**Product**

A lockable tabletop ballot box with a posting slot in its top. It collects votes, cards and gift envelopes.

**Who needs it**

Clubs, schools, hotels and wedding venues. The box stands in public view, often unwatched, and one person empties it afterwards.

**Must do**

- Take C6 and C5 envelopes (both 162 mm on one side) unfolded, up to 6 mm thick.
- Hold at least 20 litres and 5 kg of paper, and be carried full.
- Leave no opening wider than 12 mm when locked.
- Lock with a key. The organiser can change the lock between events without tools.
- Have no fixing that a screwdriver or spanner can undo from outside.
- Give a clear opening of at least 250 x 250 mm for emptying. The cover stays open by itself and takes no more than 5 N to open.
- When locked, the cover moves no more than 3 mm before the lock holds it.

**Limits**

- Closed and locked, with all fittings: within 360 mm each way, to suit venue shelving.
- Empty mass: 3.5 kg at most.
- Hand loads: 100 N up or down at the slot; 100 N on the lock, outward, sideways or down.
- Indoor use, wiped with mild soapy water.

**Look**

- Glossy black; contents cannot be seen.
- No joint lines in the front face, apart from the line round the cover.

**Business**

- 400 a year, in batches.
- Works cost of 50 euros or less, with any tooling written off in the first year.
- The maker is a general plastics and sheet-metal fabricator. It has saws, routers, lasers, folding, thermoforming, welding and painting, and it buys in mouldings, castings and catalogue hardware.

# The design

**What the brief comes down to**

The box needs 20 litres inside, under 3.5 kg, within 360 mm including whatever sticks out. The hard loads are the 100 N hands at the slot and on the lock. 5 kg of paper is only about 50 N.

**1. A 300 mm cube**

A 300 mm cube in 4.5 mm sheet is 291 mm inside each way, which gives 24.6 litres. The spare 4.6 litres allow for envelopes piling up under the slot. A 340 mm cube in the same sheet would weigh 3.6 kg before fittings.

**2. Cemented black acrylic sheet**

- Moulding: even a 20,000 euro mould adds 50 euros to each of the first 400 boxes, which is the whole cost aim.
- Folded steel: 0.54 m² at 1 mm weighs 4.2 kg. Thinner sheet could meet the mass, but a gloss black finish then needs a painting step.
- Cast acrylic arrives black, opaque and glossy, and needs no tooling. Solvent fuses its joints.

**3. 4.5 mm for every panel**

The lid decides this. The 170 mm slot leaves 130 mm of its width to carry a hand in the middle.

- Taken as a strip over a 291 mm span, 100 N gives 100 x 291 / 4 = 7,280 Nmm. The section is 130 x 4.5² / 6 = 439 mm³, so the stress is 17 MPa.
- At the slot's ends I estimate a peak near 50 MPa in the bare sheet, against about 70 MPa at break. The tray under the lid brings it down to about 41 MPa, still to be tested.
- In 3 mm sheet that peak becomes 50 x (4.5/3)² = 112 MPa. The tray takes off only about 21 MPa, and the lid breaks.
- In 6 mm sheet the panels weigh 3.7 kg, over the limit.
- In 5 mm sheet the panels weigh 3.1 kg. The tray and fittings add 0.46 kg, which is just over the limit, so mass settles it at 4.5 mm.
- These sums take the nominal thickness. Cast sheet may vary by 0.4 + 0.1 x 4.5 = 0.85 mm either way. The thinnest raises the slot's peak to about 62 MPa even with the tray, and the thickest adds 0.5 kg. Closer limits must be agreed with the sheet's supplier.

**4. The front wall hides the joints**

The front and back walls are the full 300 mm wide. The 291 mm side walls butt between them, and the 291 mm square base sits inside all four. The front is therefore one unbroken sheet. The price is two 4.5 mm cut edges visible on each side of the box.

**5. The whole top opens**

A rear door would let the slotted panel be cemented on all four edges, which is stronger. But paper leans on such a door and spills when it opens. A hinged lid uncovers all but a narrow strip of the 291 mm square and keeps the contents in. A lift-off lid needs a second catch and can be lost.

**6. A slot for envelopes, not hands**

The slot is 170 x 10 mm with round ends. Across a 6 mm thickness it is still 168 mm long, so a 162 mm envelope passes. The 10 mm width leaves 4 mm for aim and stays under the 12 mm limit.

**7. Stop hinges instead of a stay**

Two bought stainless hinges, 37 mm long, sit 91 mm either side of the centre. Their pins lie 2.25 mm behind the back wall, so the lid's whole underside rises as soon as it turns.

At 105 degrees, heels on the lid leaves meet the wall leaves. The lid with its tray and fittings weighs about 0.84 kg, and its centre is then 36 mm behind the pins. 8.2 N x 36 mm = 0.30 Nm holds it open. A chain or stay would do this too, but adds parts and labour.

**8. A hasp and padlock**

A cam lock is neater, but changing one means undoing its nut. A padlock is swapped by hand, and stock hardware helps the cost.

- The strap's slot is 18.5 mm long over a 16 mm staple, with 1.5 mm below it. The slot's lower end rises about 0.9 mm as the strap swings off, so it needs most of that play.
- The staple's 7 mm hole takes the 4.5 mm shackle with 2.5 mm to spare.
- The staple stands 12.8 mm proud of the strap, and the shackle through it keeps the strap on.
- Unlocked, the strap serves as the lid's handle. It folds back to 211 degrees and rests on its own leaf.

**9. Blind rivets for all fittings**

Screws could be undone from outside. Sixteen 3 mm aluminium blind rivets can only be drilled out, and they can be set with the lid shut. The grip is 1.2 mm fitting + 4.5 mm panel + 0.8 mm washer = 6.5 mm, within the rivet's 5 to 7 mm as long as the sheet is no thicker than 5 mm. The tray's four rivets have the washer outside and the 1.2 mm tray inside, which gives the same grip.

Holes in the acrylic are 4 mm, so the swelling rivet stays clear and each fitting can shift 0.5 mm. The 9 mm washer bears on about 51 mm², so an estimated 300 N clamp gives 6 MPa.

**10. A metal tray under the lid**

A bare lid can be pried up at a front corner. An assumed 25 N bends the 145 mm strip before the slot, which also tilts over the hasp and so lifts twice as far: 25 x 2 x 150³ / (3 x 3,000 x 1,101) = 17 mm. A slotted tray of 1.2 mm aluminium 5754-H22 therefore hangs under the lid, with rims 25 mm deep inside the walls.

- **Strength:** at the slot's ends the bare lid carries 50 x 4.5² / 6 = 169 Nmm on each millimetre of width. The tray takes 130 x 1.2² / 6 = 31 Nmm of that at its yield of 130 MPa. The other 138 Nmm put 41 MPa in the acrylic.
- **Thickness:** the tray with its rivets weighs 0.33 kg and adds 1.7 N to the lift at the front edge. In 2 mm sheet it would add 2.8 N to the lid's own 2.5 N, over the 5 N allowed.
- **Fit:** its slot is 1 mm larger all round than the lid's. The front rim is parted for the hasp's rivet tails, and the rear rim stands in front of the hinges'. The front rim's foot swings out 1.4 mm as the lid opens, within its gap of 2.5 mm.

**Making the panels**

- **Walls and base:** CNC routed, with the holes drilled in the same setting. Cement needs flat, square, unpolished edges. Laser-cut edges hold stress that solvent can craze. The upright edges of the front and back walls take no cement and would look matt from the sides, so they are diamond-polished before assembly. A flame would leave stress in them.
- **Lid:** laser cut, because it is not cemented and its slot and edges come off glossy without polishing. Everything is a through cut, with holes and slot before the outline. The lid must then be annealed, or the laser's stress adds to the peak at the slot's ends.
- **Tray:** laser cut, deburred, above all round its slot, and folded with open corners.
- **Bought:** hinges, hasp with staple, padlock, rivets and washers. Hole patterns and the hinges' stop angle are checked on samples before panels are cut.

**Putting it together**

1. Peel the masking back and dry fit the panels.
2. Set the side walls, back wall and front wall round the base in a jig. Run solvent into the seams and let them cure.
3. Lay the lid and hasp on dry. Tape the staple in the hanging strap's slot, 1.5 mm above its lower end.
4. Take the lid off and rivet the staple, using a long nose piece beside its eye. Rivet the tray under the lid, with its slot centred on the lid's.
5. Tape the other ten washers over their holes inside. Lay the lid on and tape it flush.
6. Rivet the hinges to the back wall, hang the hasp over the staple, then rivet hinges and hasp to the lid.
7. Open the lid, peel off the tape, shut the lid, hook in the padlock and try the key.

**Check against the brief**

- Envelopes: met; 168 mm of slot at 6 mm thickness.
- Capacity: met; 24.6 litres.
- 5 kg carried: met by calculation; 50 N over 5,240 mm² of base seam is 0.01 MPa, where a sound solvent seam bears several MPa.
- Openings: met by calculation; 10 mm at the slot. The lid's edge reliefs stay over the wall tops. With a front corner pried up 17 mm, and 1 mm more for the play at the hasp, 25 - 18 = 7 mm of the tray's rim is still inside the walls, about 2 mm from them. Prying by hand is still to be tested.
- Key lock and lock change: met; the padlock has a key and, once unlocked, lifts out by hand.
- Fixings: met; all riveted.
- Clear opening: met; 291 x 272 mm between the front rivet tails and the tray's rear rim on the open lid.
- Cover: met without the flap; stays open at 105 degrees and lifts with about 2.5 + 1.7 = 4.2 N at the front edge. The flap's weight may add 0.8 N there at most, and less if the sheet is thick.
- Movement when locked: met; about 1.2 mm of free lift at the hasp, which is the 1.5 mm of play less what the slot's round end takes up. A harder pull also bows the lid.
- Size: met; 300 wide, 326 deep, 302 mm high.
- Mass: not shown yet; at nominal thickness, 2.35 dm³ x 1.19 = 2.8 kg, plus 0.13 kg of fittings and 0.33 kg of tray with its rivets = 3.3 kg. That leaves 0.2 kg for the flap, but the thickest cast sheet would bring the box to 3.8 kg, so this waits for the closer limits.
- 100 N at the slot and on the lock: to be tested.
- Indoor use and soapy water: met by the materials.
- Look: met in front, which is one opaque gloss sheet without joints. The wall edges seen from the sides are polished. Missed in one detail: the contents can be glimpsed through the slot. A black rubber flap must close it from below. The flap's thickness needs a trial, so that it shuts by itself and still lets a light card drop.
- Cost: not costed; parts and labour must be added up against the 50 euros before release. Sheet without moulds, 4.5 mm panels and stock fittings serve it; the tray and the polishing add to it.

**Weak spots that stay open**

- The slot's ends have the least margin. Apart from the tray's rims the lid has no lip, and its front edge is held only in the middle, so its front corners can be flexed. A lid that breaks can cut the hand, so if it fails its test at the slot, the slot's ends need doublers. Without the tray the margin would be 70 / 50 = 1.4; with it, 70 / 41 = 1.7 is still not much for brittle sheet.
- If the lid is let down with the strap hanging free, the strap catches under it and holds it ajar. The strap must be held out or folded back.
- Forcing the open lid of a full or held box bends the hinges, from an estimated 9 N at its edge. The folded-back hasp begins to bend at an estimated 8 N at its tip. The buyer has yet to say whether that will do; if not, both need thicker leaves.

**Open points**

- The model that follows doesn't yet have the flap.
- The flap holds up its release. So do the sheet's thickness limits, the cost, the load tests and the buyer's answer on the hinges and hasp.

design.py (build123d, millimetres) builds the pieces and their assembly, and ends with product, the parts list, where each made piece names the folder of its shop programs. Its other words: bodies: what moves as one, the first standing still; joins: how the copies of a body hold; joints: a tree, each at 0 in the pose drawn; after: joints that move first; holds_by: the pair that keeps a setting, or hand, or load; stops: copies that meet at the end of a range; order: each copy with the way it comes from, and how far; show: about six seconds of the product at work; set: formed after fitting; comes_out: pulls right out; carries: the load of its use; yearly: how many are made in a year; spec: the ratings, loads, sizes and flows of such a product; turn: leaves its place by turning.

FILE: design.py
"""Ballot box: a cemented black acrylic cube with a slotted, hinged lid, a hasp and a padlock."""
from math import atan, degrees, sqrt

from build123d import *


# Acrylic panels
SIZE = 300
PANEL = 4.5
HALF = SIZE / 2
INSIDE = SIZE - 2 * PANEL
WALL_H = SIZE - PANEL
SLOT_L, SLOT_W = 170, 10
PANEL_HOLE = 4  # oversize, so that a swelling rivet stays clear of the acrylic and each fitting can be set
HASP_RELIEF_W, HASP_RELIEF = 22, 3  # in the lid's front edge, for the hasp's knuckles
HINGE_RELIEF_W, HINGE_RELIEF = 39, 1.5  # in its rear edge
CORNER_R = 1

# ISO 15977 aluminium blind rivets, set on ISO 7093 backing washers inside the box (at the tray, under their heads)
RIVET_D, RIVET_L = 3, 10  # for a grip of 5 to 7
RIVET_HOLE = 3.2  # in fittings and washers
HEAD_D, HEAD_H, HEAD_RIM, HEAD_FLAT, HEAD_R = 6, 0.8, 0.2, 3, 4
MANDREL_D, MANDREL_SUNK = 1.8, 0.5
BULB_D, BULB_H, BULB_R = 4.5, 2.5, 1.5  # the tail as set
WASHER_D, WASHER_T = 9, 0.8

# Leaves, knuckles and pins of hinges and hasp
SHEET = 1.2
PIN_D, PIN_PLAY = 2, 0.1
PIN_HEAD_D, PIN_HEAD_H, PIN_HEAD_R = 3.6, 1, 0.6
PEEN_D, PEEN_H, PEEN_R = 3.2, 0.6, 0.3
BORE_R = (PIN_D + PIN_PLAY) / 2
KNUCKLE_R = BORE_R + SHEET
KNUCKLE_GAP = 0.2
PIN_Z = SIZE - BORE_R

# Tray under the lid, folded from aluminium sheet
TRAY_T = SHEET  # so that its rivets have the same grip as the others
TRAY_W, TRAY_L, TRAY_H = 287, 276, 25
TRAY_Y = -5  # its rear rim stands in front of the hinges' rivets
TRAY_BEND = 1.2  # inside radius
TRAY_CORNER = 4  # left open for folding
TRAY_NOTCH_W, TRAY_NOTCH = 26, 10  # in its front, for the hasp's rivets
TRAY_SLOT_PLAY = 1  # all round the lid's slot
TRAY_HOLES = [(x, y) for x in (-120, 120) for y in (-115, 105)]  # from the middle of the lid

# Stop hinges, bought complete; lengths run from the pin
HINGE_XS = (-91, 91)
HINGE_Y = HALF + KNUCKLE_R
HINGE_L, LEAF_L = 37, 18
HINGE_HOLE_XS, HINGE_HOLE_AT = (-13, 13), 13
LID_KNUCKLES, WALL_KNUCKLES = 3, 2
KNUCKLE_PITCH, WALL_KNUCKLE_L = 14, 5
HINGE_NECK = 2.5  # to a leaf's edge between its knuckles
HEEL_L, HEEL_TIP = 7, 0.8  # behind each knuckle of the lid leaf
LID_OPEN = 105  # past upright, the heels lie flat on the wall leaf

# Hasp, bought with its staple; lengths run from its pin
HASP_Y = -HALF - SHEET - HEAD_H + BORE_R  # the strap hangs against the heads of the staple's rivets
HASP_W = 19
HASP_NECK = 4
HASP_FORK = 8
CURL = 285
HASP_HOLE_XS, HASP_HOLE_AT = (-6, 6), 12
HASP_LEAF_L, HASP_LEAF_TAPER = 22, 7
STRAP_L, STRAP_TAPER = 56.5, 9
TIP_W, TIP_R, TAPER_R = 7.6, 2, 14
NOTCH_AT, NOTCH_DEPTH, NOTCH_R = 18, 2.5, 5.5
EYE_AT, EYE_L, EYE_W = 36, 18.5, 4
STRAP_OPEN = 270 - 2 * degrees(atan(KNUCKLE_R / HASP_NECK))  # thrown back, the strap lies on the shoulders of its leaf

# Staple
STAPLE_T, STAPLE_H, STAPLE_REACH = 2, 16, 16
STAPLE_NOSE, STAPLE_TAPER, STAPLE_R = 9, 6, 2
STAPLE_HOLE, STAPLE_HOLE_AT = 7, 9.5
EYE_PLAY = 1.5  # under the staple: enough for the eye's round end to swing clear of it
STAPLE_Z = PIN_Z - EYE_AT - EYE_L / 2 + EYE_PLAY + STAPLE_H / 2

# Padlock, bought complete
LOCK_W, LOCK_T, LOCK_H, LOCK_R = 29, 12, 25, 1.5
LOCK_TOP = 240
SHACKLE_D, SHACKLE_R = 4.5, 10
SHORT_LEG, LONG_LEG, SHACKLE_LIFT = 4, 18, 6  # in the body
PLUG_D, PLUG_L = 9, 17
LOCK_PLAY = 0.1
KEY_T = 1.8
BLADE_W, BLADE_L = 5, 15
BOW_W, BOW_END_W, BOW_R = 15, 13, 2
BOW_NECK, BOW_SHOULDER, BOW_END, BOW_L = 1, 4.5, 13.5, 16.5
BOW_HOLE_W, BOW_HOLE_H, BOW_HOLE_AT = 8, 4.5, 11.5
KEY_ANGLE = 60  # of the keyway when locked
KEY_TURN = 90
LOCK_Y = -HALF - STAPLE_HOLE_AT
KEYHOLE = (0, LOCK_Y, LOCK_TOP - LOCK_H)
# The shackle's bow rests on the two rims of the staple's hole.
SHACKLE_Z = STAPLE_Z - STAPLE_HOLE / 2 - sqrt((SHACKLE_R - SHACKLE_D / 2) ** 2 - (STAPLE_T / 2) ** 2)

BACK_HOLES = [(x + dx, PIN_Z - HINGE_HOLE_AT) for x in HINGE_XS for dx in HINGE_HOLE_XS]
FRONT_HOLES = [(x, STAPLE_Z) for x in HASP_HOLE_XS]
LID_HOLES = [(x, HINGE_Y - HINGE_HOLE_AT) for x, _ in BACK_HOLES] + [(x, HASP_Y + HASP_HOLE_AT) for x in HASP_HOLE_XS]

UP = (Align.CENTER, Align.CENTER, Align.MIN)
DOWN = (Align.CENTER, Align.CENTER, Align.MAX)


def wall(width, holes=()):
    """A wall lying outside face up, with the middle of its lower edge at the origin."""
    with BuildPart() as panel:  # the small breaks on its free edges and holes are left undrawn
        with BuildSketch():
            Rectangle(width, WALL_H, align=(Align.CENTER, Align.MIN))
        extrude(amount=PANEL)
        if holes:
            with Locations(*holes):
                Hole(PANEL_HOLE / 2)
    return panel.part


def make_front_wall():
    return wall(SIZE, FRONT_HOLES)


def make_back_wall():
    return wall(SIZE, BACK_HOLES)


def make_side_wall():
    return wall(INSIDE)


def make_base():
    with BuildPart() as base:  # set in between the four walls
        with BuildSketch():
            Rectangle(INSIDE, INSIDE)
        extrude(amount=PANEL)
    return base.part


def make_lid():
    with BuildPart() as lid:
        with BuildSketch():
            Rectangle(SIZE, SIZE)
            SlotOverall(SLOT_L, SLOT_W, mode=Mode.SUBTRACT)
            with Locations((0, -HALF)):
                RectangleRounded(HASP_RELIEF_W, 2 * HASP_RELIEF, CORNER_R, mode=Mode.SUBTRACT)
            with Locations(*[(x, HALF) for x in HINGE_XS]):
                RectangleRounded(HINGE_RELIEF_W, 2 * HINGE_RELIEF, CORNER_R, mode=Mode.SUBTRACT)
        extrude(amount=PANEL)
        with Locations(*LID_HOLES, *TRAY_HOLES):
            Hole(PANEL_HOLE / 2)
    return lid.part


def make_tray():
    """A plate with four rims folded down, which stand on z = 0."""
    with BuildPart() as tray:
        for plane, width, length in ((Plane.XZ, TRAY_W, TRAY_L), (Plane.YZ, TRAY_L, TRAY_W)):
            with BuildSketch(plane):
                RectangleRounded(width, 2 * TRAY_H, TRAY_BEND + TRAY_T)
                RectangleRounded(width - 2 * TRAY_T, 2 * (TRAY_H - TRAY_T), TRAY_BEND, mode=Mode.SUBTRACT)
                Rectangle(width, TRAY_H, align=(Align.CENTER, Align.MAX), mode=Mode.SUBTRACT)
            extrude(amount=length / 2 - TRAY_CORNER, both=True)
        with BuildSketch():
            with Locations((0, -TRAY_Y)):
                SlotOverall(SLOT_L + 2 * TRAY_SLOT_PLAY, SLOT_W + 2 * TRAY_SLOT_PLAY)
            with Locations(*[(x, y - TRAY_Y) for x, y in TRAY_HOLES]):
                Circle(RIVET_HOLE / 2)
            with Locations((0, -TRAY_L / 2)):
                RectangleRounded(TRAY_NOTCH_W, 2 * TRAY_NOTCH, CORNER_R)
        extrude(amount=TRAY_H, mode=Mode.SUBTRACT)
    return tray.part


def hinge_leaf(gaps, gap_l, heel=()):
    """A leaf on a barrel along the x axis, with gaps for the knuckles of the other leaf."""
    with BuildPart() as leaf:
        with BuildSketch(Plane.YZ):
            Circle(KNUCKLE_R)
            with Locations((0, -BORE_R)):
                Rectangle(LEAF_L, SHEET, align=Align.MAX)
            if heel:
                Polygon((0, -KNUCKLE_R), *heel, align=None)
            Circle(BORE_R, mode=Mode.SUBTRACT)
        extrude(amount=HINGE_L / 2, both=True)
        with Locations((0, -HINGE_NECK)), GridLocations(KNUCKLE_PITCH, 0, gaps, 1):
            Box(gap_l, LEAF_L, LEAF_L, align=(Align.CENTER, Align.MIN, Align.CENTER), mode=Mode.SUBTRACT)
        fillet(leaf.edges().filter_by(Axis.Z).group_by(Axis.Y)[0], CORNER_R)
        with Locations(*[(x, -HINGE_HOLE_AT) for x in HINGE_HOLE_XS]):
            Hole(RIVET_HOLE / 2)
    return leaf.part


def make_hinge_lid_leaf():
    heel = [Vector(p).rotate(Axis.Z, 90 - LID_OPEN) for p in ((HEEL_L, BORE_R - HEEL_TIP), (HEEL_L, BORE_R), (0, BORE_R))]
    return hinge_leaf(WALL_KNUCKLES, WALL_KNUCKLE_L + 2 * KNUCKLE_GAP, heel)


def make_hinge_wall_leaf():
    return hinge_leaf(LID_KNUCKLES, KNUCKLE_PITCH - WALL_KNUCKLE_L)  # flat on the outside of the back wall


def curled(plate, width, count=1, pitch=0):
    """A plate of the hasp with a row of tongues that are curled round the pin, which lies on the x axis."""
    with BuildPart() as leaf:
        with BuildSketch(Plane.XY.offset(-KNUCKLE_R)):
            add(plate)
            with GridLocations(pitch, 0, count, 1):
                Rectangle(width, HASP_NECK, align=(Align.CENTER, Align.MAX))
        extrude(amount=SHEET)
        revolve(leaf.faces().group_by(Axis.Y)[-1], Axis.X, CURL)
    return leaf.part


def hasp_outline(length, taper):
    """A strip that narrows in two hollow curves to a blunt tip."""
    with BuildSketch() as outline:
        with BuildLine():
            side = Polyline((0, -HASP_NECK), (HASP_W / 2, -HASP_NECK), (HASP_W / 2, taper - length))
            curve = RadiusArc(side @ 1, (TIP_W / 2, -length), -TAPER_R)
            Line(curve @ 1, (0, -length))
            mirror(about=Plane.YZ)
        make_face()
        tip, shoulders = outline.vertices().filter_by(lambda v: abs(v.X) > TIP_R).group_by(Axis.Y)[:2]
        fillet(tip + shoulders, TIP_R)
    return outline.sketch


def make_hasp_leaf():
    with BuildSketch() as plate:
        add(hasp_outline(HASP_LEAF_L, HASP_LEAF_TAPER))
        fillet(plate.vertices().group_by(Axis.Y)[-1], CORNER_R)
        with Locations(*[(x, -HASP_HOLE_AT) for x in HASP_HOLE_XS]):
            Circle(RIVET_HOLE / 2, mode=Mode.SUBTRACT)
    return curled(plate.sketch, HASP_FORK - 2 * KNUCKLE_GAP)


def make_hasp_strap():
    with BuildSketch() as plate:
        add(hasp_outline(STRAP_L, STRAP_TAPER))
        with Locations((0, -NOTCH_AT)), GridLocations(HASP_W + 2 * (NOTCH_R - NOTCH_DEPTH), 0, 2, 1):
            Circle(NOTCH_R, mode=Mode.SUBTRACT)
        with Locations((0, -EYE_AT)):
            SlotOverall(EYE_L, EYE_W, rotation=90, mode=Mode.SUBTRACT)
    return curled(plate.sketch, (HASP_W - HASP_FORK) / 2, 2, (HASP_W + HASP_FORK) / 2)


def pin(grip):
    """A wire pin along z, with a head and a peened tail."""
    with BuildPart() as wire:
        Cylinder(PIN_D / 2, grip)
        with Locations((0, 0, grip / 2)):
            Cylinder(PIN_HEAD_D / 2, PIN_HEAD_H, align=UP)
        fillet(wire.edges().sort_by(Axis.Z)[-1], PIN_HEAD_R)
        with Locations((0, 0, -grip / 2)):
            Cylinder(PEEN_D / 2, PEEN_H, align=DOWN)
        fillet(wire.edges().sort_by(Axis.Z)[0], PEEN_R)
    return wire.part


def make_hinge_pin():
    return pin(HINGE_L)


def make_hasp_pin():
    return pin(HASP_W)


def make_staple():
    """A flat eye that stands on its plate."""
    with BuildPart() as staple:
        with BuildSketch():
            RectangleRounded(HASP_W, STAPLE_H, CORNER_R)
        extrude(amount=SHEET)
        with Locations(*[(x, 0) for x in HASP_HOLE_XS]):  # the strap covers these rivets
            Hole(RIVET_HOLE / 2)
        with BuildSketch(Plane.YZ) as eye:
            with BuildLine():
                Polyline((0, SHEET), (STAPLE_H / 2, SHEET), (STAPLE_H / 2, STAPLE_REACH - STAPLE_TAPER),
                         (STAPLE_NOSE / 2, STAPLE_REACH), (0, STAPLE_REACH))
                mirror(about=Plane.YZ)
            make_face()
            fillet(eye.vertices().sort_by(Axis.Y)[-4:], STAPLE_R)
            with Locations((0, STAPLE_HOLE_AT)):
                Circle(STAPLE_HOLE / 2, mode=Mode.SUBTRACT)
        extrude(amount=STAPLE_T / 2, both=True)
    return staple.part


def make_padlock_body():
    with BuildPart() as body:  # without its bolts, springs and tumblers
        with BuildSketch():
            RectangleRounded(LOCK_W, LOCK_T, LOCK_R)
        extrude(amount=-LOCK_H)
        for x, leg in ((-SHACKLE_R, SHORT_LEG), (SHACKLE_R, LONG_LEG)):
            with Locations((x, 0)):
                Hole((SHACKLE_D + LOCK_PLAY) / 2, leg)
        with Locations((0, 0, -LOCK_H)):
            Cylinder((PLUG_D + LOCK_PLAY) / 2, PLUG_L, align=UP, mode=Mode.SUBTRACT)
    return body.part


def make_padlock_shackle():
    rise = SHACKLE_Z - LOCK_TOP
    with BuildPart() as shackle:
        with BuildLine(Plane.XZ):
            bow = CenterArc((0, 0), SHACKLE_R, 0, 180)
            Line(bow @ 0, (SHACKLE_R, -rise - LONG_LEG))
            Line(bow @ 1, (-SHACKLE_R, -rise - SHORT_LEG))
        with BuildSketch(Plane.XY.offset(-rise - LONG_LEG)), Locations((SHACKLE_R, 0)):
            Circle(SHACKLE_D / 2)
        sweep()
    return shackle.part


def make_padlock_plug():
    with BuildPart() as plug:
        Cylinder(PLUG_D / 2, PLUG_L, align=UP)
        Box(BLADE_W + LOCK_PLAY, KEY_T + LOCK_PLAY, BLADE_L, align=UP, mode=Mode.SUBTRACT)
    return plug.part


def make_key():
    with BuildPart() as key:
        with BuildSketch(Plane.XZ) as blank:
            with BuildLine():  # a plain blade without its cuts
                edge = Polyline((0, BLADE_L), (BLADE_W / 2, BLADE_L), (BLADE_W / 2, -BOW_NECK),
                                (BOW_W / 2, -BOW_SHOULDER), (BOW_END_W / 2, -BOW_END))
                mirror(about=Plane.YZ)
                ThreePointArc(edge @ 1, (0, -BOW_L), (-BOW_END_W / 2, -BOW_END))
            make_face()
            fillet(blank.vertices().filter_by(lambda v: abs(v.X) > BLADE_W), BOW_R)
            with Locations((0, -BOW_HOLE_AT)):
                Ellipse(BOW_HOLE_W / 2, BOW_HOLE_H / 2, mode=Mode.SUBTRACT)
        extrude(amount=KEY_T / 2, both=True)
    return key.part


def make_rivet():
    """As set, with the stub of its mandrel in it; z = 0 is the underside of the head."""
    grip = SHEET + PANEL + WASHER_T
    with BuildPart() as rivet:
        with BuildSketch(Plane.XZ):
            with BuildLine():
                edge = Polyline((HEAD_FLAT / 2, HEAD_H), (0, HEAD_H), (0, -grip), (RIVET_D / 2, -grip),
                                (RIVET_D / 2, 0), (HEAD_D / 2, 0), (HEAD_D / 2, HEAD_RIM))
                RadiusArc(edge @ 0, edge @ 1, HEAD_R)
            make_face()
        revolve(axis=Axis.Z)
        with Locations((0, 0, -grip)):
            Cylinder(BULB_D / 2, BULB_H, align=DOWN)
        fillet(rivet.edges().sort_by(Axis.Z)[0], BULB_R)
        with Locations((0, 0, HEAD_H)):
            Hole(MANDREL_D / 2, MANDREL_SUNK)
    return rivet.part


def make_washer():
    with BuildPart() as washer:
        Cylinder(WASHER_D / 2, WASHER_T, align=UP)
        Hole(RIVET_HOLE / 2)
    return washer.part


if __name__ == "__main__":
    side_wall, hinge_pin = make_side_wall(), make_hinge_pin()
    lid_leaf, wall_leaf = make_hinge_lid_leaf(), make_hinge_wall_leaf()
    rivet, washer = make_rivet(), make_washer()
    # Each rivet's place on the outside of its panel, z outward
    seats = ([Location((x, y, SIZE)) for x, y in LID_HOLES]
             + [Location((x, HALF, z), (-90, 0, 0)) for x, z in BACK_HOLES]
             + [Location((x, -HALF, z), (90, 0, 0)) for x, z in FRONT_HOLES])
    inside = Location((0, 0, -PANEL), (180, 0, 0))
    # The tray's rivets come last, with their washers on top of the lid
    rivet_places = [seat * Pos(Z=SHEET) for seat in seats] + [Location((x, y, SIZE + WASHER_T)) for x, y in TRAY_HOLES]
    washer_places = [seat * inside for seat in seats] + [Location((x, y, SIZE)) for x, y in TRAY_HOLES]
    keyhole = Location(KEYHOLE, (0, 0, KEY_ANGLE))
    assembly = Compound(children=[
        Location((0, 0, 0)) * make_base(),  # Base-1
        Location((0, PANEL - HALF, 0), (90, 0, 0)) * make_front_wall(),  # Front wall-1
        Location((0, HALF - PANEL, 0), (90, 180, 0)) * make_back_wall(),  # Back wall-1
        *[Location((side * INSIDE / 2, 0, 0), (90, side * 90, 0)) * side_wall for side in (-1, 1)],  # Side wall
        Location((0, 0, WALL_H)) * make_lid(),  # Lid-1
        Location((0, TRAY_Y, WALL_H - TRAY_H)) * make_tray(),  # Tray-1
        *[Location((x, HINGE_Y, PIN_Z), (0, 180, 0)) * lid_leaf for x in HINGE_XS],  # Hinge lid leaf
        *[Location((x, HINGE_Y, PIN_Z), (90, 180, 0)) * wall_leaf for x in HINGE_XS],  # Hinge wall leaf
        *[Location((x, HINGE_Y, PIN_Z), (0, 90, 0)) * hinge_pin for x in HINGE_XS],  # Hinge pin
        Location((0, HASP_Y, PIN_Z), (180, 0, 0)) * make_hasp_leaf(),  # Hasp leaf-1
        Location((0, HASP_Y, PIN_Z), (90, 180, 0)) * make_hasp_strap(),  # Hasp strap-1
        Location((0, HASP_Y, PIN_Z), (0, 90, 0)) * make_hasp_pin(),  # Hasp pin-1
        Location((0, -HALF, STAPLE_Z), (90, 0, 0)) * make_staple(),  # Staple-1
        *[place * rivet for place in rivet_places],  # Rivet
        *[place * washer for place in washer_places],  # Washer
        Location((0, LOCK_Y, SHACKLE_Z)) * make_padlock_shackle(),  # Padlock shackle-1
        Location((0, LOCK_Y, LOCK_TOP)) * make_padlock_body(),  # Padlock body-1
        keyhole * make_padlock_plug(),  # Padlock plug-1
        keyhole * make_key(),  # Key-1
    ])


def copies(name, numbers=(1, 2)):
    return [f"{name}-{n}" for n in numbers]


def put(name, numbers, way):
    return {"put": copies(name, numbers), "from": way, "travel": 20}


HINGE_RIVETS, HASP_RIVETS, BACK_RIVETS, FRONT_RIVETS = (1, 2, 3, 4), (5, 6), (7, 8, 9, 10), (11, 12)
TRAY_RIVETS = (13, 14, 15, 16)
HINGE_PARTS = ("Hinge lid leaf", "Hinge wall leaf", "Hinge pin")
HAND = 100  # newtons
ACRYLIC = {"material": "acrylic", "finish": "#0a0a0c plastic"}
STAINLESS = {"material": "stainless steel 304", "finish": "stainless steel"}
HINGE = {"bought": f"box stop hinge {HINGE_L} x {2 * LEAF_L} x {SHEET} mm, {LID_OPEN} degrees of travel", **STAINLESS}
HASP = {"bought": f"hasp and staple {HASP_W} mm", **STAINLESS}
PADLOCK = "padlock 29 mm with 4.5 mm shackle and key"
# Taking the padlock off: the key turns, the body springs down and swivels aside,
# and the hand tips the shackle and draws its short leg out of the staple.
UNHOOK_TURN, UNHOOK_PULL = 90, 80
UNLOCKED = {"key turn": KEY_TURN}
SPRUNG = {**UNLOCKED, "release.slide": SHACKLE_LIFT}
SWIVELLED = {**SPRUNG, "release.turn": -90}
TIPPED = {**SWIVELLED, "unhook.turn": UNHOOK_TURN}
UNHOOKED = {**TIPPED, "unhook.slide": UNHOOK_PULL}

product = {
    "name": "Black acrylic ballot box",
    "yearly": 400,

    "pieces": {
        "Base": {"folder": "base", **ACRYLIC},
        "Front wall": {"folder": "front_wall", **ACRYLIC},
        "Back wall": {"folder": "back_wall", **ACRYLIC},
        "Side wall": {"folder": "side_wall", **ACRYLIC},
        "Lid": {"folder": "lid", **ACRYLIC},
        "Tray": {"folder": "tray", "material": "aluminium", "finish": "aluminium"},
        **{name: HINGE for name in HINGE_PARTS},
        "Hasp leaf": HASP,
        "Hasp strap": {**HASP, "finish": "brushed stainless steel"},
        "Hasp pin": HASP,
        "Staple": HASP,
        "Rivet": {"bought": f"blind rivet ISO 15977 {RIVET_D} x {RIVET_L}", "material": "aluminium", "finish": "aluminium",
                  "set": True},
        "Washer": {"bought": f"washer ISO 7093 M{RIVET_D}", **STAINLESS},
        "Padlock shackle": {"bought": PADLOCK, "material": "steel", "finish": "chrome", "grams": 10},
        "Padlock body": {"bought": PADLOCK, "material": "zinc", "finish": "chrome", "grams": 48},
        "Padlock plug": {"bought": PADLOCK, "material": "brass", "finish": "brass", "grams": 8},
        "Key": {"bought": PADLOCK, "material": "brass", "finish": "nickel", "grams": 4},
    },
    "bodies": {
        "box": ["Base-1"],
        "lid": ["Lid-1", "Tray-1", "Hasp leaf-1", *copies("Hinge lid leaf"), *copies("Hinge pin"),
                *[c for name in ("Rivet", "Washer") for c in copies(name, HINGE_RIVETS + HASP_RIVETS + TRAY_RIVETS)]],
        "strap": ["Hasp strap-1", "Hasp pin-1"],
        "shackle": ["Padlock shackle-1"],
        "lock": ["Padlock body-1"],
        "plug": ["Padlock plug-1"],
        "key": ["Key-1"],
    },
    "joins": [
        # The seams are solvent welded
        *[[side, end, "glue"] for side in copies("Side wall") for end in ("Front wall-1", "Back wall-1")],
        *[["Base-1", name, "glue"] for name in ("Front wall-1", "Back wall-1", *copies("Side wall"))],
        *[[f"Rivet-{n}", f"Washer-{n}", "stake"] for n in HINGE_RIVETS + HASP_RIVETS + BACK_RIVETS + FRONT_RIVETS],
        *[[f"Rivet-{n}", "Tray-1", "stake"] for n in TRAY_RIVETS],
    ],
    "joints": [
        # 30 degrees of the strap free the lid; thrown right back, it stays there while the lid opens and shuts.
        {"name": "lid", "type": "hinge", "on": "box", "moves": "lid", "at": [0, HINGE_Y, PIN_Z], "axis": [-1, 0, 0],
         "range": [0, LID_OPEN], "after": {**UNHOOKED, "strap": STRAP_OPEN}, "holds_by": "hand"},
        # With the lid open the strap also swings some 60 degrees inward
        {"name": "strap", "type": "hinge", "on": "lid", "moves": "strap", "at": [0, HASP_Y, PIN_Z], "axis": [-1, 0, 0],
         "range": [0, STRAP_OPEN], "after": UNHOOKED, "holds_by": "hand"},
        # The padlock hangs loose even when locked, and tilts forward to give the fingers room at the key
        {"name": "unhook", "type": "turn-slide", "on": "box", "moves": "shackle", "at": [0, LOCK_Y, SHACKLE_Z],
         "axis": [1, 0, 0], "about": [0, 1, 0], "range": {"slide": [0, UNHOOK_PULL], "turn": [-UNHOOK_TURN, UNHOOK_TURN]},
         "after": TIPPED, "comes_out": True, "holds_by": "hand"},
        # Away from the front wall the body swivels all round
        {"name": "release", "type": "turn-slide", "on": "shackle", "moves": "lock", "at": [SHACKLE_R, LOCK_Y, LOCK_TOP],
         "axis": [0, 0, -1], "range": {"slide": [0, SHACKLE_LIFT], "turn": [-180, 0]}, "after": SPRUNG,
         "holds_by": ["Padlock body-1", "Padlock shackle-1"]},
        {"name": "key turn", "type": "hinge", "on": "lock", "moves": "plug", "at": KEYHOLE, "axis": [0, 0, 1],
         "range": [0, KEY_TURN]},
        {"name": "key out", "type": "slide", "on": "plug", "moves": "key", "at": KEYHOLE, "axis": [0, 0, -1],
         "range": [0, BLADE_L], "comes_out": True, "holds_by": ["Padlock plug-1", "Key-1"]},
    ],
    "stops": [
        {"joint": "lid", "at": 0, "between": ["Lid-1", "Front wall-1"]},
        {"joint": "lid", "at": LID_OPEN, "between": ["Hinge lid leaf-1", "Hinge wall leaf-1"]},
        {"joint": "lid", "at": LID_OPEN, "between": ["Hinge lid leaf-2", "Hinge wall leaf-2"]},
        {"joint": "strap", "at": 0, "between": ["Hasp strap-1", "Rivet-11"]},
        {"joint": "strap", "at": STRAP_OPEN, "between": ["Hasp strap-1", "Hasp leaf-1"]},
    ],

    "order": [
        {"put": ["Base-1"]},  # the walls are pressed up to its edges, whatever the sheet's true thickness
        *[{"put": [name], "from": way, "travel": 20} for name, way in (
            ("Side wall-1", [-1, 0, 0]), ("Side wall-2", [1, 0, 0]), ("Back wall-1", [0, 1, 0]), ("Front wall-1", [0, -1, 0]))],
        put("Staple", [1], [0, -1, 0]),  # placed from the hanging strap in a dry fit
        put("Washer", FRONT_RIVETS, [0, 1, 0]),
        put("Rivet", FRONT_RIVETS, [0, -1, 0]),  # a long nose piece reaches past the staple's eye
        # The other washers are taped over their holes, so that hinges and hasp are riveted with the lid shut and flush.
        put("Washer", BACK_RIVETS, [0, -1, 0]),
        {"group": "lid", "steps": [{"put": ["Lid-1"]}, put("Tray", [1], [0, 0, -1]), put("Washer", TRAY_RIVETS, [0, 0, 1]),
                                   put("Rivet", TRAY_RIVETS, [0, 0, 1]),
                                   put("Washer", HINGE_RIVETS + HASP_RIVETS, [0, 0, -1])]},
        {"put": ["@lid"], "from": [0, 0, 1], "travel": 30},
        *[{"put": [f"{name}-{n}" for name in HINGE_PARTS], "from": [0, 0, 1], "travel": 30} for n in (1, 2)],
        put("Rivet", BACK_RIVETS, [0, 1, 0]),
        {"put": ["Hasp leaf-1", "Hasp strap-1", "Hasp pin-1"], "from": [0, -1, 0], "travel": 40},
        put("Rivet", HINGE_RIVETS + HASP_RIVETS, [0, 0, 1]),
        # The padlock is hooked in as one open unit and pushed shut; its body never leaves the long leg
        {"put": ["Padlock shackle-1"], "turn": {"at": [0, LOCK_Y, SHACKLE_Z], "axis": [0, 1, 0], "angle": UNHOOK_TURN},
         "from": [1, 0, 0], "travel": 50},
        {"put": ["Padlock body-1", "Padlock plug-1"], "from": [0, 0, -1], "travel": 25},
        {"put": ["Key-1"], "from": [0, 0, -1], "travel": 20},
    ],
    "show": [
        {"move": UNLOCKED, "seconds": 0.6},
        {"move": SPRUNG, "seconds": 0.3},
        {"move": SWIVELLED, "seconds": 0.6},
        {"move": TIPPED, "seconds": 0.7},
        {"move": UNHOOKED, "seconds": 0.8},
        {"move": {"strap": STRAP_OPEN}, "seconds": 1},
        {"move": {"lid": LID_OPEN}, "seconds": 2},
    ],
    "carries": [{"on": ["Base-1"], "newtons": 50}],  # a box full of paper
    "spec": {"size": [SIZE, None, SIZE], "grams": 3230,
             # A hand pulls the locked lid up by its slot, leans on it, or tugs the padlock.
             "loads": [*[{"on": "Lid-1", "newtons": HAND, "way": [0, 0, up], "at": [0, -SLOT_W, SIZE]} for up in (1, -1)],
                       *[{"on": "Staple-1", "newtons": HAND, "way": way, "at": [0, LOCK_Y, STAPLE_Z - STAPLE_HOLE / 2]}
                         for way in ([1, 0, 0], [0, -1, 0], [0, 0, -1])]]},
}
